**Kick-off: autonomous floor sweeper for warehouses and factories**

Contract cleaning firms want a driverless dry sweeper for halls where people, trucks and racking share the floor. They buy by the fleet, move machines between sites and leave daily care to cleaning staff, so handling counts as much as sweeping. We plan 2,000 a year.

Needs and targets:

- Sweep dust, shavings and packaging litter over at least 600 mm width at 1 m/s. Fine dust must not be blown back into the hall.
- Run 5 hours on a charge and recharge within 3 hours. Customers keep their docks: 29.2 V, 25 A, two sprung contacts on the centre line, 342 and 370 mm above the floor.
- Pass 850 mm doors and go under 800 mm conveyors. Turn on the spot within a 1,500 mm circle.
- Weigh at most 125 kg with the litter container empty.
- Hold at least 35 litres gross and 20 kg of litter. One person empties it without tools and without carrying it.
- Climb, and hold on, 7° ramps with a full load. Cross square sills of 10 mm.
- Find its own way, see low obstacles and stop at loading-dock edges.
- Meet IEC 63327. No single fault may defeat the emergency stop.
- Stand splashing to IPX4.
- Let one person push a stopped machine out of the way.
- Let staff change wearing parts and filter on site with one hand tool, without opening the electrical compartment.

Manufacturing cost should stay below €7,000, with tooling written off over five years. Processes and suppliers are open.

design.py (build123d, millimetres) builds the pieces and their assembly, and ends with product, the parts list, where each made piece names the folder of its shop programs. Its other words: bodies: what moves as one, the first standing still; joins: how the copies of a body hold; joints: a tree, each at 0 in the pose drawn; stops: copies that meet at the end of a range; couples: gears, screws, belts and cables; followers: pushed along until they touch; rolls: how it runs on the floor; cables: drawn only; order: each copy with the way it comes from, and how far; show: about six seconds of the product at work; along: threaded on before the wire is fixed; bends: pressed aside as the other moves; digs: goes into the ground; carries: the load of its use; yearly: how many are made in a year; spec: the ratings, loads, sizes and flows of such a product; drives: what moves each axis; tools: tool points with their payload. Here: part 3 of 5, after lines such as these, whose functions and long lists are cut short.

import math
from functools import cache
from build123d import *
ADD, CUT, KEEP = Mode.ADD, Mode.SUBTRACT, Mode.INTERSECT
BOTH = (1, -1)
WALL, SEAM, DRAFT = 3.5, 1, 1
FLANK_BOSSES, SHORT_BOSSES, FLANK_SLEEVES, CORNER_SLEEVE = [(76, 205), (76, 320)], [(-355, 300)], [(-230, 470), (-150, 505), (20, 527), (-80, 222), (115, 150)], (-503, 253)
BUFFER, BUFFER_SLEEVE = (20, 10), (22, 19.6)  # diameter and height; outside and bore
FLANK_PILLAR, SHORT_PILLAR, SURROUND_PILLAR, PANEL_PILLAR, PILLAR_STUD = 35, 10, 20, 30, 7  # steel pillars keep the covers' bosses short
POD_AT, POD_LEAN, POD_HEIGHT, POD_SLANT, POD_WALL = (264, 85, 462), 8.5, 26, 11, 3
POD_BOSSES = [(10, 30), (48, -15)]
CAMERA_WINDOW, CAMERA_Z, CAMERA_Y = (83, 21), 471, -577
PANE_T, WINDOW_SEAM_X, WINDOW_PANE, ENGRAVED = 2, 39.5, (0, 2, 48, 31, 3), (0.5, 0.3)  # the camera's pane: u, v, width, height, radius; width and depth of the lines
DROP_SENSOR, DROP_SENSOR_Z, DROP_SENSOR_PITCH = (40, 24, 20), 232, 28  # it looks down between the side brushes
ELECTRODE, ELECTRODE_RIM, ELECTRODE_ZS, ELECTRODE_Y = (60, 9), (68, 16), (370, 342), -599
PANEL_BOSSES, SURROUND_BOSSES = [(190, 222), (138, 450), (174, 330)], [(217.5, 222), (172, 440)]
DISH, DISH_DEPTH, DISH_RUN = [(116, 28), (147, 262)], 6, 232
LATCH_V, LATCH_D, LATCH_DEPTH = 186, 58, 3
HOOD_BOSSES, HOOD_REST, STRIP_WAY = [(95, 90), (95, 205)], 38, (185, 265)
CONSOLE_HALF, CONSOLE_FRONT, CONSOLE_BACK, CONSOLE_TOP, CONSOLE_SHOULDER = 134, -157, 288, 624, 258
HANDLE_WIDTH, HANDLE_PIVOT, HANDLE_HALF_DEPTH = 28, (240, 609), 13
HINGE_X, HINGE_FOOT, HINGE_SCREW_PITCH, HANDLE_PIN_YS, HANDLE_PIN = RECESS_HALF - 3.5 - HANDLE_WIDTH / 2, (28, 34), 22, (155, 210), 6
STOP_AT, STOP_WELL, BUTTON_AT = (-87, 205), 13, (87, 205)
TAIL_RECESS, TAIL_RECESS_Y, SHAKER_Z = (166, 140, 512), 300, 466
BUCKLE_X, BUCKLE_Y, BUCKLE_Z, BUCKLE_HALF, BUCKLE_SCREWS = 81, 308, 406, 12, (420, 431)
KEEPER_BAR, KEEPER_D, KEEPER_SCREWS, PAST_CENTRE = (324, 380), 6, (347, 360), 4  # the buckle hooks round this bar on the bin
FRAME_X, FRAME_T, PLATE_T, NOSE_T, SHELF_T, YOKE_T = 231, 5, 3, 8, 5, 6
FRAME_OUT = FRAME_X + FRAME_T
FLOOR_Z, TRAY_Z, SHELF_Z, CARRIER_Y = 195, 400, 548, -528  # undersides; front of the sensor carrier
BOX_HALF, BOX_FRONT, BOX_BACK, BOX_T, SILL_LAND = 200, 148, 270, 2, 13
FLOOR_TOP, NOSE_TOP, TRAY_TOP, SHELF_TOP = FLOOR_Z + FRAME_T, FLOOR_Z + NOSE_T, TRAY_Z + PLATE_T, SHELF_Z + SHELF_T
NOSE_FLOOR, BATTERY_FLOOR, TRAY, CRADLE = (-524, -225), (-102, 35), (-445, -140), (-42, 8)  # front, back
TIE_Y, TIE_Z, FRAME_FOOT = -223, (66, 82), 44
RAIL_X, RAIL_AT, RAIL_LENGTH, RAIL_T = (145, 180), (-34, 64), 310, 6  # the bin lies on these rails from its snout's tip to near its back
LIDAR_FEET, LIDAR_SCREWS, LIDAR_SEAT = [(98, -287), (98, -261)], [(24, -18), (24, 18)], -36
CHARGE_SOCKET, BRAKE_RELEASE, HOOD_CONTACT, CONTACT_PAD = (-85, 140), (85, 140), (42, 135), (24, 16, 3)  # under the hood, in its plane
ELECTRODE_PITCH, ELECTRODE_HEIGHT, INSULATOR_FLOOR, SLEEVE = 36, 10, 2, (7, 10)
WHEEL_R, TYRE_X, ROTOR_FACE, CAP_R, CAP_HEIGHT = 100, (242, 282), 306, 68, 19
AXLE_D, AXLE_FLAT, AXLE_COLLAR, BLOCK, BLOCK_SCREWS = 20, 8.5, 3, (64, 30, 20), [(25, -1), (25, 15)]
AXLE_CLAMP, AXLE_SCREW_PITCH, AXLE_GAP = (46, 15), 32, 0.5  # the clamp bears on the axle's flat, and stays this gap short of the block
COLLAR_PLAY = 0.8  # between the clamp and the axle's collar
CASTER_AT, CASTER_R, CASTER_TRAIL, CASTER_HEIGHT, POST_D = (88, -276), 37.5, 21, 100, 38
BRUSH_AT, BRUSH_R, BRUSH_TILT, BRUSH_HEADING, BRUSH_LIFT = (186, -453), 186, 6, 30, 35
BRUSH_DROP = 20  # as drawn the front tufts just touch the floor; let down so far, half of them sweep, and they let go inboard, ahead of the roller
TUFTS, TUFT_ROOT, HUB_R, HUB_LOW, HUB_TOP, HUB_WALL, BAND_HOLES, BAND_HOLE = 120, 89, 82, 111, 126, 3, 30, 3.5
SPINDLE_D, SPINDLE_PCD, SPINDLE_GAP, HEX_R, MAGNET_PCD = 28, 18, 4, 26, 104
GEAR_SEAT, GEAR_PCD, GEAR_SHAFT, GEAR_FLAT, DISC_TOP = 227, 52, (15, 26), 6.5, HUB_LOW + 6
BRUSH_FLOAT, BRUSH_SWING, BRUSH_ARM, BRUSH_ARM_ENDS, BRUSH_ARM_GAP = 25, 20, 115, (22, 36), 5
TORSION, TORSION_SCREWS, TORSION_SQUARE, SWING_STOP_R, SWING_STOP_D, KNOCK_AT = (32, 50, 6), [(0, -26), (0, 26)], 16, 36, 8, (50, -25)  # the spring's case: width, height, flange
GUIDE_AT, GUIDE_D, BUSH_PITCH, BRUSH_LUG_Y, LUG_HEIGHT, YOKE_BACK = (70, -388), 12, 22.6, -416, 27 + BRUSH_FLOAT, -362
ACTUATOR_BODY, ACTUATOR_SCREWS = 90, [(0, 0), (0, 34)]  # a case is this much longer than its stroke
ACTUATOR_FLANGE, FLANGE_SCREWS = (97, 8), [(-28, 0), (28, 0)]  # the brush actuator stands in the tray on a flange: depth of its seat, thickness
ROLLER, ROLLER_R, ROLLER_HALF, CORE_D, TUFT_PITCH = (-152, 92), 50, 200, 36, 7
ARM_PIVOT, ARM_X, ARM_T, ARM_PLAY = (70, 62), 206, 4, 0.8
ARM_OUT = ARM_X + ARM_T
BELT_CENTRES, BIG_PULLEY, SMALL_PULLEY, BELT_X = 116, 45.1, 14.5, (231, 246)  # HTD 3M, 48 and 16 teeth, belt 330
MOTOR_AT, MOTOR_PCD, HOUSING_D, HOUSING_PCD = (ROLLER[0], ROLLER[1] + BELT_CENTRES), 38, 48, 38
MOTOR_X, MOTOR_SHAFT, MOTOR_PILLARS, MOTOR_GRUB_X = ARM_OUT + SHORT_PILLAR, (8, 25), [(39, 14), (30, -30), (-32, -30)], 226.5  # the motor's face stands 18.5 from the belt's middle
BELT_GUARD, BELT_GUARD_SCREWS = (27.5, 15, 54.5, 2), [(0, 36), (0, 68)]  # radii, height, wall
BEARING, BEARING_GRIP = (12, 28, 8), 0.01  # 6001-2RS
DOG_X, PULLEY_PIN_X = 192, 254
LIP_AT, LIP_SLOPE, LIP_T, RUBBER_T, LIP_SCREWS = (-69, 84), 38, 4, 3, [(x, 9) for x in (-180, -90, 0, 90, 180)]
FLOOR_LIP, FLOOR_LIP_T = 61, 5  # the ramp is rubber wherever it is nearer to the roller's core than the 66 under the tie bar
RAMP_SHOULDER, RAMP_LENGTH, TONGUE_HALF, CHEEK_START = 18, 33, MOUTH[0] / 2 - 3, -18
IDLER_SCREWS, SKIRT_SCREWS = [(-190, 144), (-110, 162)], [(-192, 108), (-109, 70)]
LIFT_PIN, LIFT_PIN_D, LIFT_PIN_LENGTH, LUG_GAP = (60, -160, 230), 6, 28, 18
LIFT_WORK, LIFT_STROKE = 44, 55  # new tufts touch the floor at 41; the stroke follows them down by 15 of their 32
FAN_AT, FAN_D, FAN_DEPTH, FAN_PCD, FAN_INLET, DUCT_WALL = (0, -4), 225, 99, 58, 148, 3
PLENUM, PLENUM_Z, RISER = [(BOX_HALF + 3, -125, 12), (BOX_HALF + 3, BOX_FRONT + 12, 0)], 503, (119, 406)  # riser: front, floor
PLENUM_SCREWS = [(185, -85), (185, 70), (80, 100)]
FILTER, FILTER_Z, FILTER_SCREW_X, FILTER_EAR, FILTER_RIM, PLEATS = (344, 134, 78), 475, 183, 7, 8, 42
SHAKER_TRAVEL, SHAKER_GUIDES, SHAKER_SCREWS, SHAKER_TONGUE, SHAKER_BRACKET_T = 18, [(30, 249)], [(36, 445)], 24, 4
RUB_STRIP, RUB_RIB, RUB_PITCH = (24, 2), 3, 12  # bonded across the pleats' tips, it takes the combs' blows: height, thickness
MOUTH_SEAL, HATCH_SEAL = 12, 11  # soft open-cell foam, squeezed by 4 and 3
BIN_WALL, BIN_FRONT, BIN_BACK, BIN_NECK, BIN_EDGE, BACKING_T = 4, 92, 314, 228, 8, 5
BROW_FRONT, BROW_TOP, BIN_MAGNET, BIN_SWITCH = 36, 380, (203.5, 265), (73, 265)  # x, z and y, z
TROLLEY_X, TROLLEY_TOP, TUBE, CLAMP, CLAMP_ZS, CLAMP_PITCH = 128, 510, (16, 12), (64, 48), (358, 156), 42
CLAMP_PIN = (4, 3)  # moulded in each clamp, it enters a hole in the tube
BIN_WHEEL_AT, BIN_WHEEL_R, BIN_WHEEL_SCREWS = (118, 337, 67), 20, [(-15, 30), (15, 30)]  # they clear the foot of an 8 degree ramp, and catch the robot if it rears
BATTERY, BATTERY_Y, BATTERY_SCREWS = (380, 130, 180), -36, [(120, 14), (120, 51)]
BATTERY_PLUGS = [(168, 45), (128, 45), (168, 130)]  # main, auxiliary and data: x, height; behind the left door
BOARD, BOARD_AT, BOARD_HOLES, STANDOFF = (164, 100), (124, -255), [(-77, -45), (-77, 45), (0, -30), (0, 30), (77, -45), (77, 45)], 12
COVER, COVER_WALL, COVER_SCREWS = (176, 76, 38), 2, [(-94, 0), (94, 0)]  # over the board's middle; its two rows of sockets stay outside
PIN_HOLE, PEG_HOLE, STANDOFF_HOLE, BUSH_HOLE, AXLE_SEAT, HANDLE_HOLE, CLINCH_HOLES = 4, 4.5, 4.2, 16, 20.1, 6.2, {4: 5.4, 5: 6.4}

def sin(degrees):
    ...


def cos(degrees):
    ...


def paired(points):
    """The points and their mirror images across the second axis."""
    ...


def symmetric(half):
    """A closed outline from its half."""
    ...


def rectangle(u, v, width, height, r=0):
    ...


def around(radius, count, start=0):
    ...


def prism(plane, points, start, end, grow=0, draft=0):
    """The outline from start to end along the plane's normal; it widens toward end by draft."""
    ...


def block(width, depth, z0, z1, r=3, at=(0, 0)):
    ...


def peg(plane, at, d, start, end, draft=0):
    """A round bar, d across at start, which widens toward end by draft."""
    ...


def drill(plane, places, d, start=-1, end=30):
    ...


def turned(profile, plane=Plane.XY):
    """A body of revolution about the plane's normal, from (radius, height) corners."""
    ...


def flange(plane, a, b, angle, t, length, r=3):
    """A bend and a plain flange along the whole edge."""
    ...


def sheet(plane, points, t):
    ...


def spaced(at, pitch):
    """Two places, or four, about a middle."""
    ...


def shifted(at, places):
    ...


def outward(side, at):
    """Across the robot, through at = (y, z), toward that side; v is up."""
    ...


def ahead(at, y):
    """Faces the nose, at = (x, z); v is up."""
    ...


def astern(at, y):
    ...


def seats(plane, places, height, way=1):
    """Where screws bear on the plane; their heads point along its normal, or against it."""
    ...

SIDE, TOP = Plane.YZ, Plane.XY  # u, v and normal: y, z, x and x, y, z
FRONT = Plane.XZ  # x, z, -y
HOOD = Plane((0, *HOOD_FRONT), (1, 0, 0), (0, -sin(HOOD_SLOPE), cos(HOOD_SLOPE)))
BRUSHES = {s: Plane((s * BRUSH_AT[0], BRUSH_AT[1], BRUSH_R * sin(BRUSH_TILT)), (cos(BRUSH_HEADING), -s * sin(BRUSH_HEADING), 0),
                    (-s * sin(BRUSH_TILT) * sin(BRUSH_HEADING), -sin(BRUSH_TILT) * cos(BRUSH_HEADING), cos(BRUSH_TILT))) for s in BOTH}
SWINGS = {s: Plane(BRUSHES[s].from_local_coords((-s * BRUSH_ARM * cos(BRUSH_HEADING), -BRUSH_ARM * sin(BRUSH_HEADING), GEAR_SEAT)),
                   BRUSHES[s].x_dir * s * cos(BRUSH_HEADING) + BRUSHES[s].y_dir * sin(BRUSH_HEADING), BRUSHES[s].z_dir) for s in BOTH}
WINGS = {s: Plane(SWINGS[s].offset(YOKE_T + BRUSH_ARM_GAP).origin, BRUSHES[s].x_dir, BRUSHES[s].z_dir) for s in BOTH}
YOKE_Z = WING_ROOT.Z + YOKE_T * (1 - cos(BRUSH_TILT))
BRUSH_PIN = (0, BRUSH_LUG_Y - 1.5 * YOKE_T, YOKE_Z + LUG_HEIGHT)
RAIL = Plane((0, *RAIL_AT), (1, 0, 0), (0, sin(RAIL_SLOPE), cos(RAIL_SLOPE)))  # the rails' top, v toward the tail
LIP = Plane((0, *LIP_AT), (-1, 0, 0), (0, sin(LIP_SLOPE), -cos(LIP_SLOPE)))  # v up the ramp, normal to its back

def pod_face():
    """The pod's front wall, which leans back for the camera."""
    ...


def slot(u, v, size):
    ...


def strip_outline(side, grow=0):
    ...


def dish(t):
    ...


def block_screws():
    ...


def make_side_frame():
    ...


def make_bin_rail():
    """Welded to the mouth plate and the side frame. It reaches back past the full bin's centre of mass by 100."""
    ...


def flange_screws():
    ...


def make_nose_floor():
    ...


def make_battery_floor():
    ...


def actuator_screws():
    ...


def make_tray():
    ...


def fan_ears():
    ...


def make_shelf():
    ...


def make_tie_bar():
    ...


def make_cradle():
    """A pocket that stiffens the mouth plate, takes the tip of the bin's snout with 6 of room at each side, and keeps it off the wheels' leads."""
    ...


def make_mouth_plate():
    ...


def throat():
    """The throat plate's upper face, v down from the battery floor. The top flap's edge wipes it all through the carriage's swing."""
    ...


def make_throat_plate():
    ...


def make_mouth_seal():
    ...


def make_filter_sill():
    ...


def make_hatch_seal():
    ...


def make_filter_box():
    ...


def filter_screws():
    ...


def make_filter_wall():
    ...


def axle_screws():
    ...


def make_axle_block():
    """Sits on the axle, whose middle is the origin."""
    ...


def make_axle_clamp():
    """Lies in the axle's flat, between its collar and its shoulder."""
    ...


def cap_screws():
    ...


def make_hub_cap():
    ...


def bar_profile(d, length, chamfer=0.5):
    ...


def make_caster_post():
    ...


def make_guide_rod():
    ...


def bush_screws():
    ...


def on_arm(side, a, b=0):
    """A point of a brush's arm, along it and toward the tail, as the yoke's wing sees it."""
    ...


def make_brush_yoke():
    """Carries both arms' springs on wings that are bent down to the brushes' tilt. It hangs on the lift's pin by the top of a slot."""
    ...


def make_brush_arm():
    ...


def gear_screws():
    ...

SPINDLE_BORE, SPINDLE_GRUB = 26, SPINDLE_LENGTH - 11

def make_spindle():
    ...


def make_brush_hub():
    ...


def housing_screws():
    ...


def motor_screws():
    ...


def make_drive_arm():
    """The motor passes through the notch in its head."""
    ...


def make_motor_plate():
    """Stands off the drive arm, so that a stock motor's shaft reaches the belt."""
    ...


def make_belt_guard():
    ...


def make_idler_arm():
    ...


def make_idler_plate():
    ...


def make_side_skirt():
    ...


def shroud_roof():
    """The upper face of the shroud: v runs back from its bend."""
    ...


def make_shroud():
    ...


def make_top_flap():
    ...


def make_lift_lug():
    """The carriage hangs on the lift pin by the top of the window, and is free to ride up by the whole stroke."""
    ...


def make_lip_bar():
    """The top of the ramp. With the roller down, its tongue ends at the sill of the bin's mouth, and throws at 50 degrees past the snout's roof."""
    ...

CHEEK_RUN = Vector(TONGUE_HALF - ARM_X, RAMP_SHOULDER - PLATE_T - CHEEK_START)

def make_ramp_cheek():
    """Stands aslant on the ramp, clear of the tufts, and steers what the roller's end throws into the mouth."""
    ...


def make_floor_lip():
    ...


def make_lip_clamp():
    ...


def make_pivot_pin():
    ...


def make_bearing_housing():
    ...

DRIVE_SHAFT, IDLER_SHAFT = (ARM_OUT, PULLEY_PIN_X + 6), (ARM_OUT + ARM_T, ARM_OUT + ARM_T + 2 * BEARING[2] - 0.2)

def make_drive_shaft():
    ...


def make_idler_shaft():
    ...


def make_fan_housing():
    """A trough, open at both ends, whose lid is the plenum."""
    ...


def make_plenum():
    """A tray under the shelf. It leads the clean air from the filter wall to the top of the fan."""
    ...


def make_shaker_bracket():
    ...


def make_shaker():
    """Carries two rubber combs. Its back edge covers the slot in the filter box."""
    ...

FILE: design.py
def make_upper_window():
    with BuildPart() as pane:
        sheet(TOP, slot(0, 0, (CAMERA_WINDOW[0] - 0.6, CAMERA_WINDOW[1] - 0.6)), PANE_T)
    return pane.part


def make_pod_window():
    with BuildPart() as pane:
        sheet(TOP, slot(0, 0, (64, 14)), 1)
    return pane.part


SPOT_PIVOT, SPOT_LUG = 36, 42  # height of the lamp's pivot over the deck, and the width of its lug


def make_spot_bracket():
    half = SPOT_LUG / 2 - BOX_T
    with BuildPart() as bracket:
        sheet(TOP, rectangle(0, 0, 2 * half, 26), BOX_T)
        for s in BOTH:
            flange(TOP, (s * half, s * 13), (s * half, -s * 13), 90, BOX_T, SPOT_PIVOT + 7, 11)
        drill(TOP, [(0, 0)], 5.5, -1, 3)
        drill(SIDE, [(0, SPOT_PIVOT)], 5.5, -30, 30)
    return bracket.part


def make_power_board():
    with BuildPart() as board:
        sheet(TOP, rectangle(0, 0, *BOARD), 1.6)
        drill(TOP, BOARD_HOLES, 3.2)
    return board.part


@cache
def cover_form(t):
    width, depth, height = COVER
    with BuildPart() as form:
        add(prism(TOP, rectangle(0, 0, width, depth, 6), height - t, -bool(t), -t, DRAFT))
        fillet(form.faces().sort_by(Axis.Z)[-1].edges(), 3 - t)
    return form.part


def cover_gap():
    """The long walls end 2 above the board."""
    half, top = BOARD[0] / 2 + 1, STANDOFF - PLATE_T + 3.6
    return prism(FRONT, symmetric([(half + 0.5, -1), (half, top, 1)]), -COVER[1], COVER[1])


def make_board_cover():
    with BuildPart() as cover:
        add(cover_form(0))
        add(prism(TOP, slot(0, 0, (2 * COVER_SCREWS[1][0] + 14, 14)), 0, COVER_WALL))
        add(cover_form(COVER_WALL), mode=CUT)
        add(cover_gap(), mode=CUT)
        drill(TOP, COVER_SCREWS, 4.5)
    return cover.part


# ======== Bought parts ========
CLEVIS_GRIP = 16.4


def solid(*parts, less=()):
    with BuildPart() as part:
        add(list(parts))
        if less:
            add(list(less), mode=CUT)
    return part.part


def rod(d, z0, z1, at=(0, 0)):
    return peg(TOP, at, d, z0, z1)


def ring(bore, d, z0, z1):
    return turned([(bore / 2, z0), (d / 2, z0), (d / 2, z1), (bore / 2, z1)])


def hexagon(flats, z0, z1):
    return prism(TOP, around(flats / 2 / cos(30), 6), z0, z1)


@cache
def cap_screw(d, length):
    head = {3: 5.5, 4: 7, 5: 8.5, 6: 10, 10: 16}[d]
    return solid(turned([(0, -length), (d * 0.38, -length), (d / 2, d * 0.12 - length), (d / 2, 0), (head / 2, 0), (head / 2, d * 0.9), (head / 2 - d * 0.08, d), (0, d)]), less=[hexagon(d * 0.8, d * 0.45, d)])


@cache
def button_screw(d, length):
    head = {4: 7.6, 5: 9.5, 6: 10.5, 8: 14}[d]
    return solid(turned([(0, -length), (d * 0.38, -length), (d / 2, d * 0.12 - length), (d / 2, 0), (head / 2, 0), (head / 2, d * 0.08), (head * 0.4, d * 0.35), (d * 0.4, d * 0.55), (0, d * 0.55)]), less=[hexagon(d * 0.6, d * 0.2, d)])


@cache
def tapping_screw(d, length):
    head = d * 1.9
    cross = [block(*size, d * 0.4, d, 0) for size in ((d * 0.9, d * 0.2), (d * 0.2, d * 0.9))]
    return solid(turned([(0, -length), (d * 0.1, -length), (d / 2, d * 0.8 - length), (d / 2, 0), (head / 2, 0), (head / 2, d * 0.48), (head / 3, d * 0.83), (0, d * 0.83)]), less=cross)


def grub_screw(d, length):
    return solid(turned([(0, -length), (d * 0.4, -length), (d / 2, 0.6 - length), (d / 2, 0), (0, 0)]), less=[hexagon(d / 2, -length * 0.4, 0)])


def spring_pin(d, length):
    """As it sits in its hole, with the slit closed."""
    r = d / 2 + 0.02
    return solid(turned([(d * 0.3, 0), (r - 0.3, 0), (r, 0.8), (r, length - 0.8), (r - 0.3, length), (d * 0.3, length)]))


def bearing_ring(d, gap):
    width = BEARING[2]
    race = [(8.5 + gap, 0), (8.5 + gap, 2 - gap), (12 + gap, 2 - gap), (12 + gap, width - 2 + gap), (8.5 + gap, width - 2 + gap), (8.5 + gap, width)]
    return solid(turned([(d / 2, 0), *race, (d / 2, width)]))


def clevis_pin():
    return solid(rod(10, -2, 0), rod(5.95, 0, CLEVIS_GRIP), rod(5, CLEVIS_GRIP, CLEVIS_GRIP + 0.75), rod(5.95, CLEVIS_GRIP + 0.75, 19))


def clinch_nut(d):
    return solid(ring(d, CLINCH_HOLES[d], -0.9, 0), ring(d, {4: 7.9, 5: 8.7}[d], 0, 2))


def nut(d, flats, height):
    return solid(hexagon(flats, 0, height), less=[rod(d, 0, height)])


def lock_nut():
    return solid(nut(5, 8, 4.7), ring(5, 7.5, 4.7, 6.2))


def grommet(hole, grip, closed=False):
    r = hole / 2
    bore = 0 if closed else r - 2
    return solid(turned([(bore, -2), (r - 0.2, -2), (r + 0.7, -0.4), (r + 0.7, 0), (r, 0), (r, grip), (r + 1.5, grip), (r + 1.5, grip + 1.5), (bore, grip + 1.5)]))


def shoulder_screw(d, length, shoulder, grip):
    return solid(rod(d, -length, 0), rod(shoulder, 0, grip), rod(shoulder + 5, grip, grip + shoulder / 2), less=[hexagon(shoulder / 2, grip + 0.8, grip + shoulder)])


def countersunk_screw(d, length):
    return solid(turned([(0, -length), (d * 0.4, -length), (d / 2, d * 0.1 - length), (d / 2, -0.62 * d), (1.12 * d, 0), (0, 0)]), less=[hexagon(d * 0.6, -0.44 * d, 0)])


def pillar_depth(length):
    return min(length - 3, 10)


def pillar(length):
    """Tapped M5 at z = 0, with an M5 stud at its far end."""
    return solid(hexagon(8, 0, length), rod(5, length, length + PILLAR_STUD), less=[rod(5, 0, pillar_depth(length))])


def buffer():
    d, height = BUFFER
    return solid(turned([(0, 0), (d / 2, 0), (d / 2, height, 2), (0, height)]), rod(5, -FRAME_T, 0))


def barrel_switch(length):
    """Its sensing end lies at z = 0."""
    return solid(turned([(0, 0), (5.3, 0), (5.3, 1), (6, 1), (6, length - 5), (4.5, length - 5), (4.5, length), (0, length)]))


def torsion_case():
    """Stands on z = 0."""
    width, height, foot = TORSION
    plate = prism(TOP, rectangle(0, 0, width, 2 * TORSION_SCREWS[1][1] + 16, 10), 0, foot)
    return solid(plate, block(width, width, 0, height, 4), less=[rod(26, 0, 8), rod(28, 8, height - 4), *(rod(6.6, 0, foot, at) for at in TORSION_SCREWS)])


def torsion_core():
    """Its shoulder lies on the arm, and its square end enters it."""
    shoulder = -YOKE_T - BRUSH_ARM_GAP
    end = shoulder - YOKE_T + 0.5
    return solid(rod(25.9, shoulder, 9), rod(27.9, 8.05, TORSION[1] - 4.05), block(TORSION_SQUARE, TORSION_SQUARE, end, shoulder, 1.5), less=[rod(8, end, end + 20)])


def e_clip():
    return solid(ring(5, 11, 0, 0.7), less=[prism(TOP, [(0, -2.1), (6, -2.8), (6, 2.8), (0, 2.1)], 0, 0.7)])


def hub_stator():
    """Along the axle, from the robot's middle. The axle's flat faces down, and ends at a collar."""
    inner = FRAME_X - BLOCK[2] - COLLAR_PLAY
    teeth = [prism(Plane((0, 0, 0), (*way, 0), (0, 0, 1)), rectangle(56, 0, 24, 9), 253, 275) for way in around(1, 27)]
    return solid(rod(AXLE_D, inner - AXLE_COLLAR, 298), rod(30, FRAME_OUT, 244.8), rod(96, 255, 273), *teeth,
                 less=[block(20, 4, inner, FRAME_X + 0.2, 0, (0, -AXLE_FLAT - 2)), rod(11, inner - AXLE_COLLAR, 240)])


def hub_rotor():
    bore = AXLE_D / 2 + 0.05
    drum = [(bore, 245), (76, 245), (78, TYRE_X[0] + 1), (80, TYRE_X[0] + 1), (80, TYRE_X[1] - 1), (CAP_R - 2, TYRE_X[1] + 1), (CAP_R - 2, ROTOR_FACE - 3), (CAP_R - 5, ROTOR_FACE - 3), (CAP_R - 5, ROTOR_FACE), (0, ROTOR_FACE), (0, 298.2), (bore, 298.2), (bore, 277), (69, 277), (69, 251), (bore, 251)]
    return solid(turned(drum), less=[rod(4, ROTOR_FACE - 12, ROTOR_FACE, at) for at in cap_screws()])


def tyre():
    a, b = TYRE_X
    grooves = [p for z in (a + 14, b - 17) for p in ((WHEEL_R, z), (WHEEL_R - 2, z), (WHEEL_R - 2, z + 3), (WHEEL_R, z + 3))]
    return solid(turned([(80, a), (WHEEL_R, a, 7), *grooves, (WHEEL_R, b, 7), (80, b)]))


def caster_stem():
    return solid(rod(POST_D, CASTER_HEIGHT - 7, CASTER_HEIGHT), rod(10, CASTER_HEIGHT - 14, CASTER_HEIGHT + 20), rod(16, CASTER_HEIGHT - 16.5, CASTER_HEIGHT - 14))


def caster_fork():
    top = CASTER_HEIGHT - 7
    cheek = [(-11, top - 3), (11, top - 3), (CASTER_TRAIL + 4, top - 20, 10), (CASTER_TRAIL + 10, CASTER_R - 8, 8), (CASTER_TRAIL - 8, CASTER_R - 8, 7)]
    return solid(ring(10.1, POST_D, top - 6.9, top), prism(SIDE, cheek, 12.5, 15), prism(SIDE, cheek, -15, -12.5), peg(SIDE, (CASTER_TRAIL, CASTER_R), 8, -17, 17))


def small_wheel(r, width, bore):
    return solid(turned([(bore / 2, -width / 2), (r * 0.3, -width / 2), (r * 0.35, 2 - width / 2), (r * 0.7, 2 - width / 2), (r * 0.75, -width / 2), (r, -width / 2, 4),
                         (r, width / 2, 4), (r * 0.75, width / 2), (r * 0.7, width / 2 - 2), (r * 0.35, width / 2 - 2), (r * 0.3, width / 2), (bore / 2, width / 2)]))


def bin_wheel_fork():
    """x, y and z about the wheel's middle."""
    back = BIN_BACK - BIN_WHEEL_AT[1]
    cheek = [(back + 1, -8), (7, -8, 6), (7, 6, 4), (back + 1, 22)]
    return solid(prism(FRONT, rectangle(0, 14, 44, 48, 4), -back, -back - 2.5), prism(SIDE, cheek, 9.2, 11.7), prism(SIDE, cheek, -11.7, -9.2), peg(SIDE, (0, 0), 6, -13, 13),
                 less=[peg(FRONT, at, 5.5, 0, 30) for at in BIN_WHEEL_SCREWS])


def motor_case(steps, bore, places, thread):
    """steps: (diameter, to), from the face at z = 0; the rotor lies in the last one."""
    ends = [0, *(to for _, to in steps)]
    return solid(*(rod(d, a, b) for (d, b), a in zip(steps, ends)), less=[rod(bore + 0.1, 0, ends[-1] - 3), rod(31, ends[-2] + 8, ends[-1] - 12), *(rod(thread, 0, 9, at) for at in places)])


def motor_shaft(d, out, rotor, flat):
    return solid(rod(d, -out, rotor[1] + 8), rod(30, rotor[0] + 0.1, rotor[1] - 0.1), less=[block(4, d, -out, -4, 0, (flat + 2, 0))])


def gearmotor():
    return solid(motor_case([(64, 48), (57, 112)], GEAR_SHAFT[0] - 0.04, around(GEAR_PCD / 2, 4, 45), 5), ring(GEAR_SHAFT[0] + 0.06, 32, -YOKE_T, 0))


def bristles():
    """The skirt of tufts: a cone with a groove between each two, and a deeper one after every third."""
    def tips(r, z):
        depths = [(k + share, depth) for k in range(TUFTS) for share, depth in ((0, 0.015 if k % 3 else 0.028), (0.5, 0))]
        return Wire.make_polygon([(r * (1 - depth) * cos(360 * k / TUFTS), r * (1 - depth) * sin(360 * k / TUFTS), z) for k, depth in depths])

    return solid(Solid.make_loft([tips(BRUSH_R, 0), tips(HUB_R, TUFT_ROOT)], ruled=True), less=[Solid.make_cone(BRUSH_R - 7, HUB_R - 12, TUFT_ROOT)])


def brush_disc():
    profile = [(0, TUFT_ROOT + 10), (40, TUFT_ROOT + 10), (48, TUFT_ROOT), (HUB_R + 1, TUFT_ROOT), (HUB_R, TUFT_ROOT + 6, 2), (HUB_R - 5, TUFT_ROOT + 12), (HUB_R - 2, HUB_LOW - 1), (66, HUB_LOW - 1), (64, DISC_TOP), (0, DISC_TOP)]
    return solid(turned(profile), less=[prism(TOP, around(HEX_R + 0.7, 6), TUFT_ROOT, HUB_TOP)])


def roller_brush():
    """Four rows of tufts in a V, along z."""
    count = int((ROLLER_HALF - 4) / TUFT_PITCH)
    rows = [Plane((0, 0, k * TUFT_PITCH), (0, 0, 1), (cos(a), sin(a), 0)) for k in range(-count, count + 1) for row in range(4) for a in [90 * row + 45 + 6 * abs(k)]]
    ends = [rod(20.2, s * (ROLLER_HALF - 20), s * ROLLER_HALF) for s in BOTH] + [block(40, 4.3, s * (DOG_X - 3), s * ROLLER_HALF, 0) for s in BOTH]
    tufts = [prism(plane, around(1.9, 4), CORE_D / 2 - 2, ROLLER_R) for plane in rows if abs(plane.origin.Z) < DOG_X - 6 or abs(plane.z_dir.Y) > 0.3]
    return solid(rod(CORE_D, -ROLLER_HALF, ROLLER_HALF), *tufts, less=ends)


def pulley(d, teeth, bore, hubs, less, flanged=False):
    """hubs: (diameter, from, to) along the shaft."""
    a, b = BELT_X
    grooves = [rod(1.9, a, b, at) for at in around(d / 2 - 0.3, teeth)]
    with BuildPart() as wheel:
        add(rod(d, a - 0.5, b + 0.5))
        add(grooves, mode=CUT)
        add([rod(*hub) for hub in hubs])
        if flanged:
            add([rod(d + 5, a - 1.5, a - 0.5), rod(d + 5, b + 0.5, b + 1.5)])
        add([rod(bore, ARM_OUT, PULLEY_PIN_X + 5), less], mode=CUT)
    return wheel.part


def belt():
    def loop(extra):
        big, small = BIG_PULLEY / 2 + extra, SMALL_PULLEY / 2 + extra
        lean = (big - small) / BELT_CENTRES
        across = math.sqrt(1 - lean * lean)
        low, high = ([(s * r * across, v + r * lean) for s in BOTH] for r, v in ((big, 0), (small, BELT_CENTRES)))
        return Wire([Edge.make_three_point_arc(low[0], (0, -big), low[1]), Edge.make_line(low[1], high[1]), Edge.make_three_point_arc(high[1], (0, BELT_CENTRES + small), high[0]), Edge.make_line(high[0], low[0])])

    with BuildPart() as band:
        extrude(Face(loop(1.2), [loop(0)]), BELT_X[1] - BELT_X[0], (0, 0, 1))
    return band.part


def actuator_case(stroke, flanged=False):
    """Hangs from z = 0; the nut runs in a room as long as its stroke."""
    length, (seat, t) = ACTUATOR_BODY + stroke, ACTUATOR_FLANGE
    foot = [block(2 * FLANGE_SCREWS[1][0] + 16, 32, -seat, t - seat, 8)] * flanged
    holes = [rod(5, -seat, t - seat, at) for at in FLANGE_SCREWS] if flanged else [rod(5, -10, 0, at) for at in ACTUATOR_SCREWS]
    return solid(block(40, 70, -38, 0, 12, (0, 15)), rod(30, -length, -37), rod(32, -84, -37, (0, 33)), *foot,
                 less=[rod(16.1, -length, -length + 10), rod(22, -length + 10, -length + 20 + stroke), *holes])


def actuator_rod(pin, nut, fork=0):
    """From its pin's middle, pin below the case's top, up to its nut. It ends in a fork, or in an eye that the pin is driven into."""
    end = [block(fork, 20, -pin - 8, 14 + BRUSH_FLOAT - pin, 0), peg(SIDE, (0, -pin), 6.05, -10, 10)] if fork else [peg(SIDE, (0, -pin), LIFT_PIN_D, -10, 10)]
    return solid(rod(16, -pin - 7, -nut), rod(21.8, -nut, 10 - nut), less=end)


def linear_bush():
    return solid(block(32, 32, 0, 6, 4), rod(21, 0, 57), less=[rod(GUIDE_D + 0.04, 0, 57), *(rod(4.5, 0, 6, at) for at in spaced((0, 0), (BUSH_PITCH, BUSH_PITCH)))])


def fan_stator():
    return solid(rod(92, 0, 10), rod(72, 9, 40), rod(10, 39, 49), rod(14, 49, 51), less=[rod(4, 0, 8, at) for at in around(FAN_PCD / 2, 4, 45)])


def impeller():
    """Seven blades that lean back, between a disc and a shroud. It turns clockwise, seen from its inlet."""
    r, eye = FAN_D / 2, FAN_INLET / 2 + DUCT_WALL + 3
    blades = [prism(Plane((0, 0, 0), (*way, 0), (0, 0, 1)), [(70, 0), (88, 26), (92, 63), (90, 63), (86, 27), (69, 2.5)], 14, 76) for way in around(1, 7)]
    disc = [(5.05, 40.1), (37, 40.1), (37, 12), (r, 12), (r, 15), (44, 15), (41, 48.9), (5.05, 48.9)]
    return solid(turned(disc), turned([(eye, 87), (eye, 75), (r, 73), (r, 76), (eye + 2, 79), (eye + 2, 87)]), *blades)


def air_filter():
    """Lies against z = 0 with the rim of its frame, which is its gasket. The pleats stand upright, so that shaken dust falls into the bin."""
    width, height, depth = FILTER
    pitch = (width - 8) / PLEATS
    low = [p for k in range(PLEATS) for p in ((pitch * (k - PLEATS / 2), -8), (pitch * (k + 0.4 - PLEATS / 2), -depth), (pitch * (k + 0.6 - PLEATS / 2), -depth))]
    (high, t), count = RUB_STRIP, int(width / 2 / RUB_PITCH)
    ribs = [(RUB_PITCH * (k + 0.5) + u, -depth - t - w) for k in range(-count, count) for u, w in ((-1.8, 0), (-0.5, RUB_RIB), (0.5, RUB_RIB), (1.8, 0))]
    with BuildPart() as cartridge:
        add([block(2 * FILTER_SCREW_X + 18, height, -FILTER_EAR, 0), block(width, height, 8 - depth, -6)])
        add(block(width - 8, height - 8, -depth, 0, 0), mode=CUT)
        add(prism(FRONT, [*low, (width / 2 - 4, -8), (width / 2 - 4, -6), (4 - width / 2, -6)], 4 - height / 2, height / 2 - 4))
        drill(TOP, paired([(FILTER_SCREW_X, 0)]), 5.5, -8, 1)
        add(prism(FRONT, [(4 - width / 2, -depth), (4 - width / 2, -depth - t), *ribs, (width / 2 - 4, -depth - t), (width / 2 - 4, -depth)], FILTER_Z - SHAKER_Z - 3 - high / 2, FILTER_Z - SHAKER_Z - 3 + high / 2))
    return cartridge.part


def thumb_screw():
    """Its long shank brings the knob out behind the filter."""
    return solid(rod(5, -12, 0), rod(10, 0, 76), rod(24, 76, 88), less=[rod(3, 76, 88, at) for at in around(12.6, 14)])


def socket_row(width):
    count = int(width / 20)
    return [20 * k - 10 * (count - 1) for k in range(count)]


def electronics(size, at, pitch, fins=True):
    """A finned box with tapped holes in its base, and a row of sockets toward nose and tail."""
    width, depth, height = size
    grooves = [block(4, depth + 2, height - 6, height, 0, (x, 0)) for x in range(-int(width / 2) + 12, int(width / 2) - 10, 9)] * fins
    sockets = [block(14, 10, 6, 18, 1, (x, s * depth / 2)) for x in socket_row(width) for s in BOTH]
    return solid(block(width, depth, 0, height), *sockets, less=[*grooves, *(rod(5, 0, 11, p) for p in spaced((0, 0), pitch))])


def battery():
    width, depth, height = BATTERY
    plugs = [block(30, 16, z - 10, z + 10, 2, (x, -depth / 2)) for x, z in BATTERY_PLUGS]
    return solid(block(width, depth, 0, height, 6), *plugs, less=[rod(6, 0, 10, at) for at in paired(BATTERY_SCREWS)])


def cable_lug():
    return solid(block(20, 8, 0, 1, 3.9, (6, 0)), rod(6, 0, 12, (12, 0)), less=[rod(4.3, 0, 1)])


def hinge_foot():
    """x, y and z about the pivot. It stands on the shelf, and its knuckle has two cheeks."""
    (width, depth), r, base = HINGE_FOOT, HANDLE_HALF_DEPTH, SHELF_TOP - HANDLE_PIVOT[1]
    cheek = [(-r, -20), (r, -20), (r, r, r - 0.1), (-r, r, r - 0.1)]
    return solid(block(width, depth, base, -r - 0.5), *(prism(SIDE, cheek, s * 7.2, s * width / 2) for s in BOTH), peg(SIDE, (0, 0), 12, -8, 8),
                 less=[rod(6, base, base + 14, at) for at in spaced((0, 0), (0, HINGE_SCREW_PITCH))])


def hinge_tang():
    y, r, top = HANDLE_PIVOT[0], HANDLE_HALF_DEPTH, HANDLE_HALF_DEPTH - WALL - 0.3
    tip = HANDLE_PIN_YS[0] - y - 10
    return solid(peg(SIDE, (0, 0), 2 * r, -7, 7), prism(SIDE, [(tip, -top, 2), (0, -top), (0, top), (tip, top, 2)], -7, 7), prism(SIDE, [(tip, -top, 2), (-r - 3, -top), (-r - 3, top), (tip, top, 2)], -9.8, 9.8),
                 less=[peg(SIDE, (0, 0), 12.1, -8, 8), *(peg(SIDE, (at - y, 0), HANDLE_PIN, -11, 11) for at in HANDLE_PIN_YS)])


def camera(size, pitch, lenses):
    """Stands on z = 0, on two screws, and looks along z. lenses: u, v, width, height, radius."""
    return solid(block(*size[:2], 0, size[2] - 1, 5), *(prism(TOP, rectangle(*lens), 0, size[2]) for lens in lenses), less=[rod(4, 0, 9, at) for at in spaced((0, 0), (pitch, 0))])


def drop_sensor():
    """Stands on z = 0, on two screws, and looks along -y."""
    width, height, depth = DROP_SENSOR
    return solid(block(width, height, 0, depth), peg(FRONT, (0, depth / 2), 12, 0, height / 2 + 2), less=[rod(4, 0, 9, at) for at in spaced((0, 0), (DROP_SENSOR_PITCH, 0))])


def brake_switch():
    return solid(panel_unit([(14, 0), (14, 6), (11, 8), (0, 8)], 22, 32), block(8, 30, 9, 22), rod(12, 8, 9))


def hood_socket():
    reach = HOOD.to_local_coords(contact_pad().from_local_coords((0, 0, CONTACT_PAD[2]))).Z + HOOD_REST
    return solid(panel_unit([(10, 0), (10, 3), (8, 3), (8, reach - 4), (0, reach - 4)], 16, 32), *(rod(2, 0, reach, at) for at in spaced((0, 0), (8, 0))))


def contact_pad():
    """On the hood's underside, facing down."""
    inside = dish(WALL)
    return Plane(inside.from_local_coords((HOOD_CONTACT[0], HOOD_CONTACT[1] - DISH[0][1])), (1, 0, 0), -inside.z_dir)


def lidar():
    knurl = [rod(1.6, 0.5, 4, at) for at in around(25.3, 40)]
    return solid(block(65, 60, LIDAR_SEAT, -8, 6), rod(50, -9, 3), less=[*knurl, *(rod(3, LIDAR_SEAT, LIDAR_SEAT + 7, at) for at in paired(LIDAR_SCREWS))]), solid(turned([(0, 3), (22, 3), (22, 25, 21.9), (0, 25)]))


def strobe():
    flutes = [rod(9, -1, 11, at) for at in around(36, 12, 15)]
    return (solid(rod(66, 0, 13), less=[*flutes, *(rod(5, 0, 9, (s * 20, 0)) for s in BOTH)]), solid(turned([(0, 13), (34, 13), (33.5, 36, 8), (0, 38)])))


def spotlight():
    """Looks along z, with y up, from 3 above the middle of its pivot."""
    with BuildPart() as lamp:
        with BuildSketch(TOP.offset(48)):
            Ellipse(47, 29.5)
        with BuildSketch(TOP.offset(16)):
            Ellipse(42, 26)
        loft()
        add(block(SPOT_LUG, 22, -11, 17))
        add(prism(TOP, slot(0, 0, (76, 40)), 45, 49, 0, 30), mode=CUT)
        add([ring(17, 23, 42, 46).moved(Pos(s * 21.5, 0)) for s in BOTH], mode=CUT)
        add([turned([(0, 44), (8.4, 44), (8.4, 50, 5.9), (0, 50)], TOP.shift_origin((s * 21.5, 0, 0))) for s in BOTH])
        add([peg(SIDE, (-3, 0), 5, s * 10, s * 22) for s in BOTH], mode=CUT)
    return lamp.part


def panel_unit(head, d, depth):
    """A lamp or button whose threaded barrel passes through a panel at z = 0."""
    return solid(turned([(0, -depth), (d / 2, -depth), (d / 2, 0), *head]))


def latch_cup():
    """Its foot stands on the shelf, so that the wing screw clamps solid."""
    foot = LATCH_DEPTH - HOOD_REST
    pocket = [rod(36, -16, 4), block(43, 12, -2, 4, 4), rod(5.3, foot, 0)]
    return solid(turned([(0, foot), (8, foot), (8, -20), (21.8, -20), (21.8, 0), (LATCH_D / 2, 0), (LATCH_D / 2 - 1, 3.5, 1), (0, 3.5)]), less=pocket)


def latch_knob():
    return solid(rod(5, LATCH_DEPTH - HOOD_REST - 7, -15), rod(30, -16, -12), block(22, 7, -13, 2.5, 3))


def trolley_handle():
    tubes = [block(*TUBE, CLAMP_ZS[1] - 28, TROLLEY_TOP, 3, (s * TROLLEY_X, TUBE[1] / 2)) for s in BOTH]
    grip = prism(SIDE, rectangle(TUBE[1] / 2 + 3, TROLLEY_TOP - 10, 18, 24, 7), -TROLLEY_X - 12, TROLLEY_X + 12)
    holes = [peg(FRONT, (s * TROLLEY_X, z), CLAMP_PIN[0] + 0.3, -TUBE[1], -TUBE[1] / 2) for s in BOTH for z in CLAMP_ZS]
    return solid(*tubes, grip, block(44, 10, TROLLEY_TOP, TROLLEY_TOP + 5, 4, (0, TUBE[1] / 2 + 3)), less=holes)


def buckle_base():
    """x, y and z about the lever's pin."""
    back = TAIL_RECESS_Y - BUCKLE_Y
    return solid(prism(FRONT, rectangle(0, 12, 2 * BUCKLE_HALF, 38, 3), -back, -back - 2.5), prism(SIDE, [(back + 1, -4), (4, -4, 3.9), (4, 4, 3.9), (back + 1, 4)], -6, 6), peg(SIDE, (0, 0), 4, -BUCKLE_HALF, BUCKLE_HALF),
                 less=[peg(FRONT, (0, z - BUCKLE_Z), 4.5, -back, 0) for z in BUCKLE_SCREWS])

def buckle_lever():
    """Its hook draws the keeper's bar toward the pin, and shuts past centre: the bin's pull holds it shut."""
    bar, r = Vector(*KEEPER_BAR) - Vector(BUCKLE_Y, BUCKLE_Z), KEEPER_D / 2 + 0.05
    tip = Vector(bar.Y, -bar.X).normalized().rotate(Axis.Z, -PAST_CENTRE)
    throat = [peg(SIDE, (bar.X, bar.Y), 2 * r, -20, 20), prism(Plane((0, bar.X, bar.Y), (0, tip.X, tip.Y), (1, 0, 0)), [(0, r), (20, r), (20, -r - 12), (0, -r)], -20, 20)]
    side = [(-5, 5, 4.9), (2, 5, 4.9), (24, -16, 12), (24, -74, 20), (28, -90, 2), (22, -90, 2), (17, -74, 20), (17, -37, 3), (10, -33, 1), (10, -12, 6), (4, -5, 4), (-5, -5, 4.9)]
    slots = [block(12.4, 16, -7, 7, 0, (0, -1)), peg(SIDE, (0, 0), 4.1, -20, 20)]
    return solid(prism(SIDE, side, -BUCKLE_HALF, BUCKLE_HALF), less=[*throat, *slots])


def buckle_keeper():
    """x, y and z about the lever's pin."""
    back, y, z = BIN_BACK - BUCKLE_Y, KEEPER_BAR[0] - BUCKLE_Y, KEEPER_BAR[1] - BUCKLE_Z
    half, cheek = BUCKLE_HALF + 2.5, [(back + 1, z - 16), (y + 4.5, z - 5, 4), (y + 4.5, z + 4.5, 4), (back + 1, z + 4.5)]
    return solid(prism(FRONT, symmetric([(half, KEEPER_SCREWS[0] - BUCKLE_Z - 7, 4), (half, z + 4.5)]), -back, -back - 2), *(prism(SIDE, cheek, s * (half - 2), s * half) for s in BOTH), peg(SIDE, (y, z), KEEPER_D, -half, half),
                 less=[peg(FRONT, (0, at - BUCKLE_Z), 5.5, 1 - back, -back - 3) for at in KEEPER_SCREWS])


def stop_button():
    head = [(14.5, 0), (14.5, 5), (9, 6), (9, 12), (19, 12, 1), (19, 17.5, 3), (0, 20)]
    return solid(panel_unit(head, 22, 24), less=[ring(21, 23, -21, -19), *(rod(2, 11, 16, at) for at in around(19.4, 30))])


def stop_contacts():
    """Snaps into the groove of the button's barrel."""
    return solid(block(30, 40, -46, -16, 2), less=[rod(22.1, -24, -21), rod(21.1, -21, -19), rod(22.1, -19, -16)])


def shaker_grip():
    return solid(prism(SIDE, [(-10, 4, 2), (6, 4, 4), (6, -20, 3), (-1, -20, 3), (-1, -6), (-10, -6, 2)], -15, 15), less=[block(SHAKER_TONGUE - 0.4, 12, -2, PLATE_T - 2, 0, (0, -6))])


# ======== Assembly ========
def at_height(plane, height):
    return plane.offset(height).location


def pod_seat(side):
    return Plane((side * POD_AT[0], *POD_AT[1:]), (0, side, 0), (side * cos(POD_LEAN), 0, sin(POD_LEAN)))


def pod_eye(side):
    face = pod_face()
    origin, x_dir, z_dir = (Vector(side * v.X, v.Y, v.Z) for v in (face.origin, face.x_dir, face.z_dir))
    return pod_seat(side).location * Plane(origin, x_dir, z_dir).location


def pod_screws(side):
    return seats(pod_seat(side), [(side * u, v) for u, v in POD_BOSSES], -WALL, -1)


def cheek_seat(side):
    """On the ramp's face, from the arm toward the tongue; the cheek's thickness lies outboard."""
    along = (LIP.x_dir * -side * CHEEK_RUN.X + LIP.y_dir * CHEEK_RUN.Y).normalized()
    seat = Plane(LIP.from_local_coords((-side * (ARM_X - PLATE_T), CHEEK_START)), along, LIP.z_dir.cross(along))
    return at_height(seat, -PLATE_T * (seat.z_dir.X * side < 0))


def strip(side):
    return solid(prism(TOP, strip_outline(side), 0, 2.6))


def copies(part, places):
    return [place * part for place in places]


def both(places):
    return [place for side in BOTH for place in places(side)]


def across(side, places, x, way=1):
    """Screws at x from the middle on that side, their heads outward (way 1) or inward."""
    return seats(SIDE, places, side * x, side * way)


def facing(place, height):
    """That far along the place's z, and turned to face back."""
    return place * Pos(0, 0, height) * Rot(180, 0, 0)


WHEELS = {s: outward(s, (0, WHEEL_R)) for s in BOTH}
ROLLER_ENDS = {s: outward(s, ROLLER) for s in BOTH}
CASTERS = [Location((*at, 0)) for at in paired([CASTER_AT])]
BEARING_XS = {1: ARM_OUT + ARM_T, -1: ARM_OUT}
BEARING_SEATS = [at_height(ROLLER_ENDS[s], BEARING_XS[s] + k * BEARING[2]) for s in (-1, 1) for k in (0, 1)]
ROLLER_MOTOR = outward(-1, MOTOR_AT)
ROLLER_LIFT, BRUSH_LIFTER = Location((*LIFT_PIN[:2], TRAY_Z)), Location((*BRUSH_PIN[:2], TRAY_TOP + ACTUATOR_FLANGE[0]))
FAN_FLOOR = PLENUM_Z - FAN_DEPTH
FAN_BASE = Location((*FAN_AT, FAN_FLOOR + DUCT_WALL))
BUCKLES = [Location((x, BUCKLE_Y, BUCKLE_Z)) for x in (BUCKLE_X, -BUCKLE_X)]
BIN_WHEELS = [Location(at) for at in paired([BIN_WHEEL_AT])]
LATCH = HOOD.shift_origin(HOOD.from_local_coords((0, LATCH_V))).offset(-LATCH_DEPTH).location
CLEVIS = ahead((0, BRUSH_PIN[2]), BRUSH_PIN[1] + 8).location
HOOD_UNITS = seats(HOOD, [CHARGE_SOCKET, BRAKE_RELEASE, HOOD_CONTACT], -HOOD_REST)
GEARMOTORS = [SWINGS[s].location * Pos(BRUSH_ARM, 0, YOKE_T) for s in BOTH]
KNOCK_SWITCHES, KNOCK_LENGTH = [WINGS[s].location * Pos(*on_arm(s, *KNOCK_AT), 1 - BRUSH_ARM_GAP) for s in BOTH], 35
BIN_SWITCH_X, BIN_SWITCH_LENGTH = 198, 55
# Where the covers' pillars stand, pointing at their bosses
FLANK_SEATS, SHORT_SEATS = (both(lambda s: across(s, places, FRAME_OUT)) for places in (FLANK_BOSSES, SHORT_BOSSES))
SURROUND_SEATS, PANEL_SEATS = (seats(FRONT, paired(places), -CARRIER_Y) for places in (SURROUND_BOSSES, PANEL_BOSSES))
INSERT_SEATS = [facing(place, length) for places, length in ((SURROUND_SEATS, SURROUND_PILLAR), (PANEL_SEATS, PANEL_PILLAR), (FLANK_SEATS, FLANK_PILLAR), (SHORT_SEATS, SHORT_PILLAR)) for place in places]
STOP_SEAT = Location((*STOP_AT, CONSOLE_TOP - STOP_WELL))
HINGES = [Location((s * HINGE_X, *HANDLE_PIVOT)) for s in BOTH]
TERMINALS = [astern((0, z), ELECTRODE_Y - INSULATOR_FLOOR) for z in ELECTRODE_ZS]
IDLER_END = IDLER_SHAFT[0] + 2 * BEARING[2]
BOARD_Z = TRAY_Z + STANDOFF
CARRIER_BACK = CARRIER_Y + PLATE_T

if __name__ == "__main__":
    lidar_body, lidar_dome = lidar()
    strobe_base, strobe_lens = strobe()
    assembly = Compound(children=[
        *copies(make_side_frame(), [at_height(SIDE, x) for x in (FRAME_X, -FRAME_OUT)]),  # Side frame
        Location((0, 0, FLOOR_Z)) * make_nose_floor(),  # Nose floor-1
        Location((0, 0, FLOOR_Z)) * make_battery_floor(),  # Battery floor-1
        Location((0, 0, TRAY_Z)) * make_tray(),  # Tray-1
        Location() * make_shelf(),  # Shelf-1
        *copies(make_bin_rail(), [at_height(RAIL, -RAIL_T), RAIL.location * Rot(0, 180, 0)]),  # Bin rail
        ahead((0, sum(TIE_Z) / 2), TIE_Y).location * make_tie_bar(),  # Tie bar-1
        Location() * make_cradle(),  # Cradle-1
        ahead((0, 0), CRADLE[0]).location * make_mouth_plate(),  # Mouth plate-1
        throat().location * make_throat_plate(),  # Throat plate-1
        astern((0, 0), CRADLE[0]).location * make_mouth_seal(),  # Mouth seal-1
        Location((0, 0, TRAY_Z)) * make_filter_sill(),  # Filter sill-1
        Location((0, 0, TRAY_Z - HATCH_SEAL)) * make_hatch_seal(),  # Hatch seal-1
        Location() * make_filter_box(),  # Filter box-1
        ahead((0, 0), BOX_FRONT + BOX_T).location * make_filter_wall(),  # Filter wall-1
        *copies(clinch_nut(5), seats(FRONT, filter_screws(), -BOX_FRONT)),  # Filter nut
        # Running gear
        *copies(make_axle_block(), [at_height(WHEELS[s], FRAME_X - BLOCK[2]) for s in BOTH]),  # Axle block
        *copies(cap_screw(6, 20), both(lambda s: across(s, block_screws(), FRAME_OUT))),  # Block screw
        *copies(hub_stator(), [WHEELS[s].location for s in BOTH]),  # Wheel stator
        *copies(hub_rotor(), [WHEELS[s].location for s in BOTH]),  # Wheel rotor
        *copies(tyre(), [WHEELS[s].location for s in BOTH]),  # Tyre
        *copies(make_axle_clamp(), [at_height(WHEELS[s], FRAME_X - BLOCK[2]) for s in BOTH]),  # Axle clamp
        *copies(cap_screw(6, 30), both(lambda s: seats(TOP, [(s * (FRAME_X - w), u) for u, w in axle_screws()], WHEEL_R - AXLE_FLAT - AXLE_CLAMP[1], -1))),  # Axle screw
        *copies(make_hub_cap(), [at_height(WHEELS[s], ROTOR_FACE) for s in BOTH]),  # Hub cap
        *copies(button_screw(4, 20), both(lambda s: seats(WHEELS[s], cap_screws(), ROTOR_FACE + 11))),  # Cap screw
        *copies(make_caster_post(), [place * Pos(0, 0, CASTER_HEIGHT) for place in CASTERS]),  # Caster post
        *copies(cap_screw(10, 25), seats(TOP, paired([CASTER_AT]), NOSE_TOP)),  # Post screw
        *copies(caster_stem(), CASTERS),  # Caster stem
        *copies(caster_fork(), CASTERS),  # Caster fork
        *copies(small_wheel(CASTER_R, 24.6, 8.1), [place * outward(1, (CASTER_TRAIL, CASTER_R)).location for place in CASTERS]),  # Caster wheel
        # Roller carriage
        at_height(SIDE, -ARM_OUT) * make_drive_arm(),  # Drive arm-1
        at_height(SIDE, ARM_X) * make_idler_arm(),  # Idler arm-1
        Location() * make_shroud(),  # Shroud-1
        *copies(make_lift_lug(), [at_height(SIDE, LIFT_PIN[0] + x) for x in (LUG_GAP / 2, -LUG_GAP / 2 - PLATE_T)]),  # Lift lug
        LIP.location * make_lip_bar(),  # Lip bar-1
        *copies(make_ramp_cheek(), [cheek_seat(s) for s in BOTH]),  # Ramp cheek
        at_height(LIP, LIP_T) * make_floor_lip(),  # Floor lip-1
        at_height(LIP, LIP_T + FLOOR_LIP_T) * make_lip_clamp(),  # Lip clamp-1
        *copies(button_screw(5, 12), seats(LIP, LIP_SCREWS, LIP_T + FLOOR_LIP_T + PLATE_T)),  # Lip screw
        shroud_roof().location * make_top_flap(),  # Top flap-1
        *copies(solid(turned([(6, 0), (8.015, 0), (8.015, ARM_T), (10, ARM_T), (10, ARM_T + 1), (6, ARM_T + 1)])), [at_height(outward(s, ARM_PIVOT), ARM_X) for s in BOTH]),  # Pivot bush
        *copies(make_pivot_pin(), [at_height(outward(-s, ARM_PIVOT), -FRAME_X) for s in BOTH]),  # Pivot pin
        *copies(button_screw(8, 16), both(lambda s: across(s, [ARM_PIVOT], FRAME_OUT))),  # Pivot screw
        at_height(SIDE, ARM_OUT) * make_idler_plate(),  # Idler plate-1
        *copies(cap_screw(4, 8), across(1, IDLER_SCREWS, ARM_OUT + ARM_T)),  # Idler screw
        *copies(make_side_skirt(), [at_height(SIDE, x) for x in (-ARM_OUT - RUBBER_T, ARM_OUT + ARM_T)]),  # Side skirt
        *copies(button_screw(5, 8), [place for s in (-1, 1) for place in across(s, SKIRT_SCREWS, BEARING_XS[s] + RUBBER_T)]),  # Skirt screw
        *copies(make_bearing_housing(), BEARING_SEATS[::2]),  # Bearing housing
        *copies(button_screw(4, 16), [place for s in (-1, 1) for place in across(s, housing_screws(), BEARING_XS[s] - ARM_T, -1)]),  # Housing screw
        *copies(bearing_ring(BEARING[0], 0), BEARING_SEATS),  # Inner ring
        *copies(bearing_ring(BEARING[1], 0.05), BEARING_SEATS),  # Outer ring
        ROLLER_ENDS[-1].location * make_drive_shaft(),  # Drive shaft-1
        ROLLER_ENDS[1].location * make_idler_shaft(),  # Idler shaft-1
        at_height(ROLLER_ENDS[1], IDLER_END) * solid(ring(5.3, 15, 0, 1.2)),  # Idler washer-1
        at_height(ROLLER_ENDS[1], IDLER_END + 1.2) * button_screw(5, 10),  # Idler end screw-1
        *copies(spring_pin(PIN_HOLE, 30), [ahead((s * DOG_X, ROLLER[1]), ROLLER[0] + 15).location for s in (-1, 1)]),  # Dog pin
        ROLLER_ENDS[1].location * roller_brush(),  # Roller-1
        ROLLER_ENDS[-1].location * pulley(BIG_PULLEY, 48, BEARING[0], [(16, ARM_OUT + 2 * BEARING[2], BELT_X[0]), (24, BELT_X[1] + 0.5, PULLEY_PIN_X + 5)], peg(SIDE, (0, PULLEY_PIN_X), 4, -13, 13)),  # Roller pulley-1
        ahead((-PULLEY_PIN_X, ROLLER[1]), ROLLER[0] + 12).location * spring_pin(PIN_HOLE, 24),  # Pulley pin-1
        *copies(pillar(SHORT_PILLAR), [facing(place, 0) for place in across(-1, shifted(MOTOR_AT, MOTOR_PILLARS), MOTOR_X)]),  # Motor pillar
        at_height(SIDE, -MOTOR_X - PLATE_T) * make_motor_plate(),  # Motor plate-1
        *copies(button_screw(5, 8), across(-1, shifted(MOTOR_AT, MOTOR_PILLARS), MOTOR_X + PLATE_T)),  # Motor plate screw
        at_height(outward(1, MOTOR_AT), -MOTOR_X) * motor_case([(57, 10), (57, 96)], MOTOR_SHAFT[0], around(MOTOR_PCD / 2, 4, 45), 4),  # Roller motor-1
        at_height(outward(1, MOTOR_AT), -MOTOR_X) * motor_shaft(*MOTOR_SHAFT, (18, 84), 3.5),  # Roller motor shaft-1
        *copies(cap_screw(4, 10), across(-1, motor_screws(), MOTOR_X + PLATE_T)),  # Roller motor screw
        ROLLER_MOTOR.location * pulley(SMALL_PULLEY, 16, MOTOR_SHAFT[0], [(19, MOTOR_X + PLATE_T + 0.5, BELT_X[0] - 1)], peg(SIDE, (0, MOTOR_GRUB_X), 4, -10, 0), flanged=True),  # Motor pulley-1
        astern((-MOTOR_GRUB_X, MOTOR_AT[1]), MOTOR_AT[0] + 9.5).location * grub_screw(4, 6),  # Pulley set screw-1
        at_height(ROLLER_ENDS[-1], BELT_X[0]) * belt(),  # Belt-1
        at_height(ROLLER_ENDS[-1], ARM_OUT) * make_belt_guard(),  # Belt guard-1
        *copies(button_screw(4, 6), seats(ROLLER_ENDS[-1], BELT_GUARD_SCREWS, ARM_OUT + BELT_GUARD[3])),  # Belt guard screw
        ROLLER_LIFT * Rot(0, 0, 90) * actuator_case(LIFT_STROKE),  # Roller actuator-1
        ROLLER_LIFT * actuator_rod(TRAY_Z - LIFT_PIN[2], ACTUATOR_BODY - 10),  # Roller actuator rod-1
        at_height(outward(1, LIFT_PIN[1:]), LIFT_PIN[0] - LIFT_PIN_LENGTH / 2) * spring_pin(LIFT_PIN_D, LIFT_PIN_LENGTH),  # Lift pin-1
        *copies(cap_screw(5, 10), [*seats(TOP, actuator_screws(), TRAY_TOP), *seats(TOP, flange_screws(), TRAY_Z, -1)]),  # Actuator screw
        # Side brushes
        *copies(make_guide_rod(), seats(TOP, paired([GUIDE_AT]), NOSE_TOP)),  # Guide rod
        *copies(cap_screw(6, 16), [*seats(TOP, paired([GUIDE_AT]), TRAY_TOP), *seats(TOP, paired([GUIDE_AT]), FLOOR_Z, -1)]),  # Guide screw
        Location() * make_brush_yoke(),  # Brush yoke-1
        *copies(linear_bush(), seats(TOP, paired([GUIDE_AT]), YOKE_Z + YOKE_T)),  # Linear bush
        *copies(cap_screw(4, 12), seats(TOP, bush_screws(), YOKE_Z + YOKE_T + 6)),  # Bush screw
        BRUSH_LIFTER * Rot(0, 0, 180) * actuator_case(BRUSH_DROP + BRUSH_LIFT, flanged=True),  # Brush actuator-1
        BRUSH_LIFTER * Rot(0, 0, 90) * actuator_rod(BRUSH_LIFTER.position.Z - BRUSH_PIN[2], ACTUATOR_BODY - 10 + BRUSH_LIFT, YOKE_T + 0.6),  # Brush actuator rod-1
        CLEVIS * clevis_pin(),  # Clevis pin-1
        CLEVIS * Pos(0, 0, CLEVIS_GRIP) * e_clip(),  # Clevis clip-1
        *copies(torsion_case(), [at_height(WINGS[s], YOKE_T) for s in BOTH]),  # Torsion spring
        *copies(torsion_core(), [at_height(SWINGS[s], 2 * YOKE_T + BRUSH_ARM_GAP) for s in BOTH]),  # Torsion core
        *copies(cap_screw(6, 12), both(lambda s: seats(WINGS[s], TORSION_SCREWS, YOKE_T + TORSION[2]))),  # Torsion screw
        *copies(make_brush_arm(), [SWINGS[s].location for s in BOTH]),  # Brush arm
        *copies(solid(ring(8.4, 24, -2, 0)), [SWINGS[s].location for s in BOTH]),  # Arm washer
        *copies(button_screw(8, 20), [facing(SWINGS[s].location, -2) for s in BOTH]),  # Arm screw
        *copies(shoulder_screw(6, 9, SWING_STOP_D, 12), both(lambda s: seats(SWINGS[s], [(SWING_STOP_R, 0)], YOKE_T))),  # Swing stop
        *copies(barrel_switch(KNOCK_LENGTH), KNOCK_SWITCHES),  # Knock switch
        *copies(nut(12, 18, 6), [*both(lambda s: seats(WINGS[s], [on_arm(s, *KNOCK_AT)], YOKE_T)), *across(1, [BIN_SWITCH], FRAME_OUT)]),  # Switch nut
        *copies(gearmotor(), GEARMOTORS),  # Gearmotor
        *copies(motor_shaft(GEAR_SHAFT[0] - 0.04, GEAR_SHAFT[1] + YOKE_T, (56, 100), GEAR_FLAT), [at_height(BRUSHES[s], GEAR_SEAT + YOKE_T) for s in BOTH]),  # Gearmotor shaft
        *copies(cap_screw(5, 12), both(lambda s: seats(SWINGS[s], gear_screws(), 0, -1))),  # Gearmotor screw
        *copies(make_spindle(), [at_height(BRUSHES[s], HUB_TOP) for s in BOTH]),  # Spindle
        *copies(grub_screw(6, 8), [at_height(BRUSHES[s], HUB_TOP + SPINDLE_GRUB) * at_height(SIDE, GEAR_FLAT + 8) for s in BOTH]),  # Spindle set screw
        *copies(make_brush_hub(), [BRUSHES[s].location for s in BOTH]),  # Brush hub
        *copies(cap_screw(4, 12), both(lambda s: seats(BRUSHES[s], around(SPINDLE_PCD / 2, 3), HUB_TOP - HUB_WALL, -1))),  # Hub screw
        *copies(solid(turned(bar_profile(15, 4, 0.2))), both(lambda s: seats(BRUSHES[s], around(MAGNET_PCD / 2, 3), HUB_TOP - HUB_WALL - 4))),  # Magnet
        *copies(solid(ring(80, 124, DISC_TOP, HUB_TOP - HUB_WALL - 4)), [BRUSHES[s].location for s in BOTH]),  # Brush ring
        *copies(brush_disc(), [BRUSHES[s].location for s in BOTH]),  # Brush disc
        *copies(bristles(), [BRUSHES[s].location for s in BOTH]),  # Side brush
        # Dust system
        Location((*FAN_AT, PLENUM_Z)) * make_fan_housing(),  # Fan housing-1
        FAN_BASE * fan_stator(),  # Fan motor-1
        FAN_BASE * impeller(),  # Impeller-1
        *copies(cap_screw(4, 10), seats(TOP, shifted(FAN_AT, around(FAN_PCD / 2, 4, 45)), FAN_FLOOR, -1)),  # Fan motor screw
        *copies(tapping_screw(4.8, 16), seats(TOP, fan_ears(), PLENUM_Z - DUCT_WALL, -1)),  # Fan screw
        Location() * make_plenum(),  # Plenum-1
        *copies(tapping_screw(4.8, 16), seats(TOP, paired(PLENUM_SCREWS), SHELF_TOP)),  # Plenum screw
        ahead((0, FILTER_Z), BOX_FRONT + BOX_T).location * air_filter(),  # Filter-1
        *copies(thumb_screw(), seats(FRONT, filter_screws(), -BOX_FRONT - BOX_T - FILTER_EAR, -1)),  # Filter screw
        Location() * make_shaker_bracket(),  # Shaker bracket-1
        *copies(button_screw(4, 8), seats(FRONT, paired(SHAKER_SCREWS), BOX_T + SHAKER_BRACKET_T - BOX_BACK)),  # Shaker screw
        *copies(clinch_nut(4), seats(FRONT, paired(SHAKER_SCREWS), -BOX_BACK, -1)),  # Shaker nut
        Location() * make_shaker(),  # Shaker-1
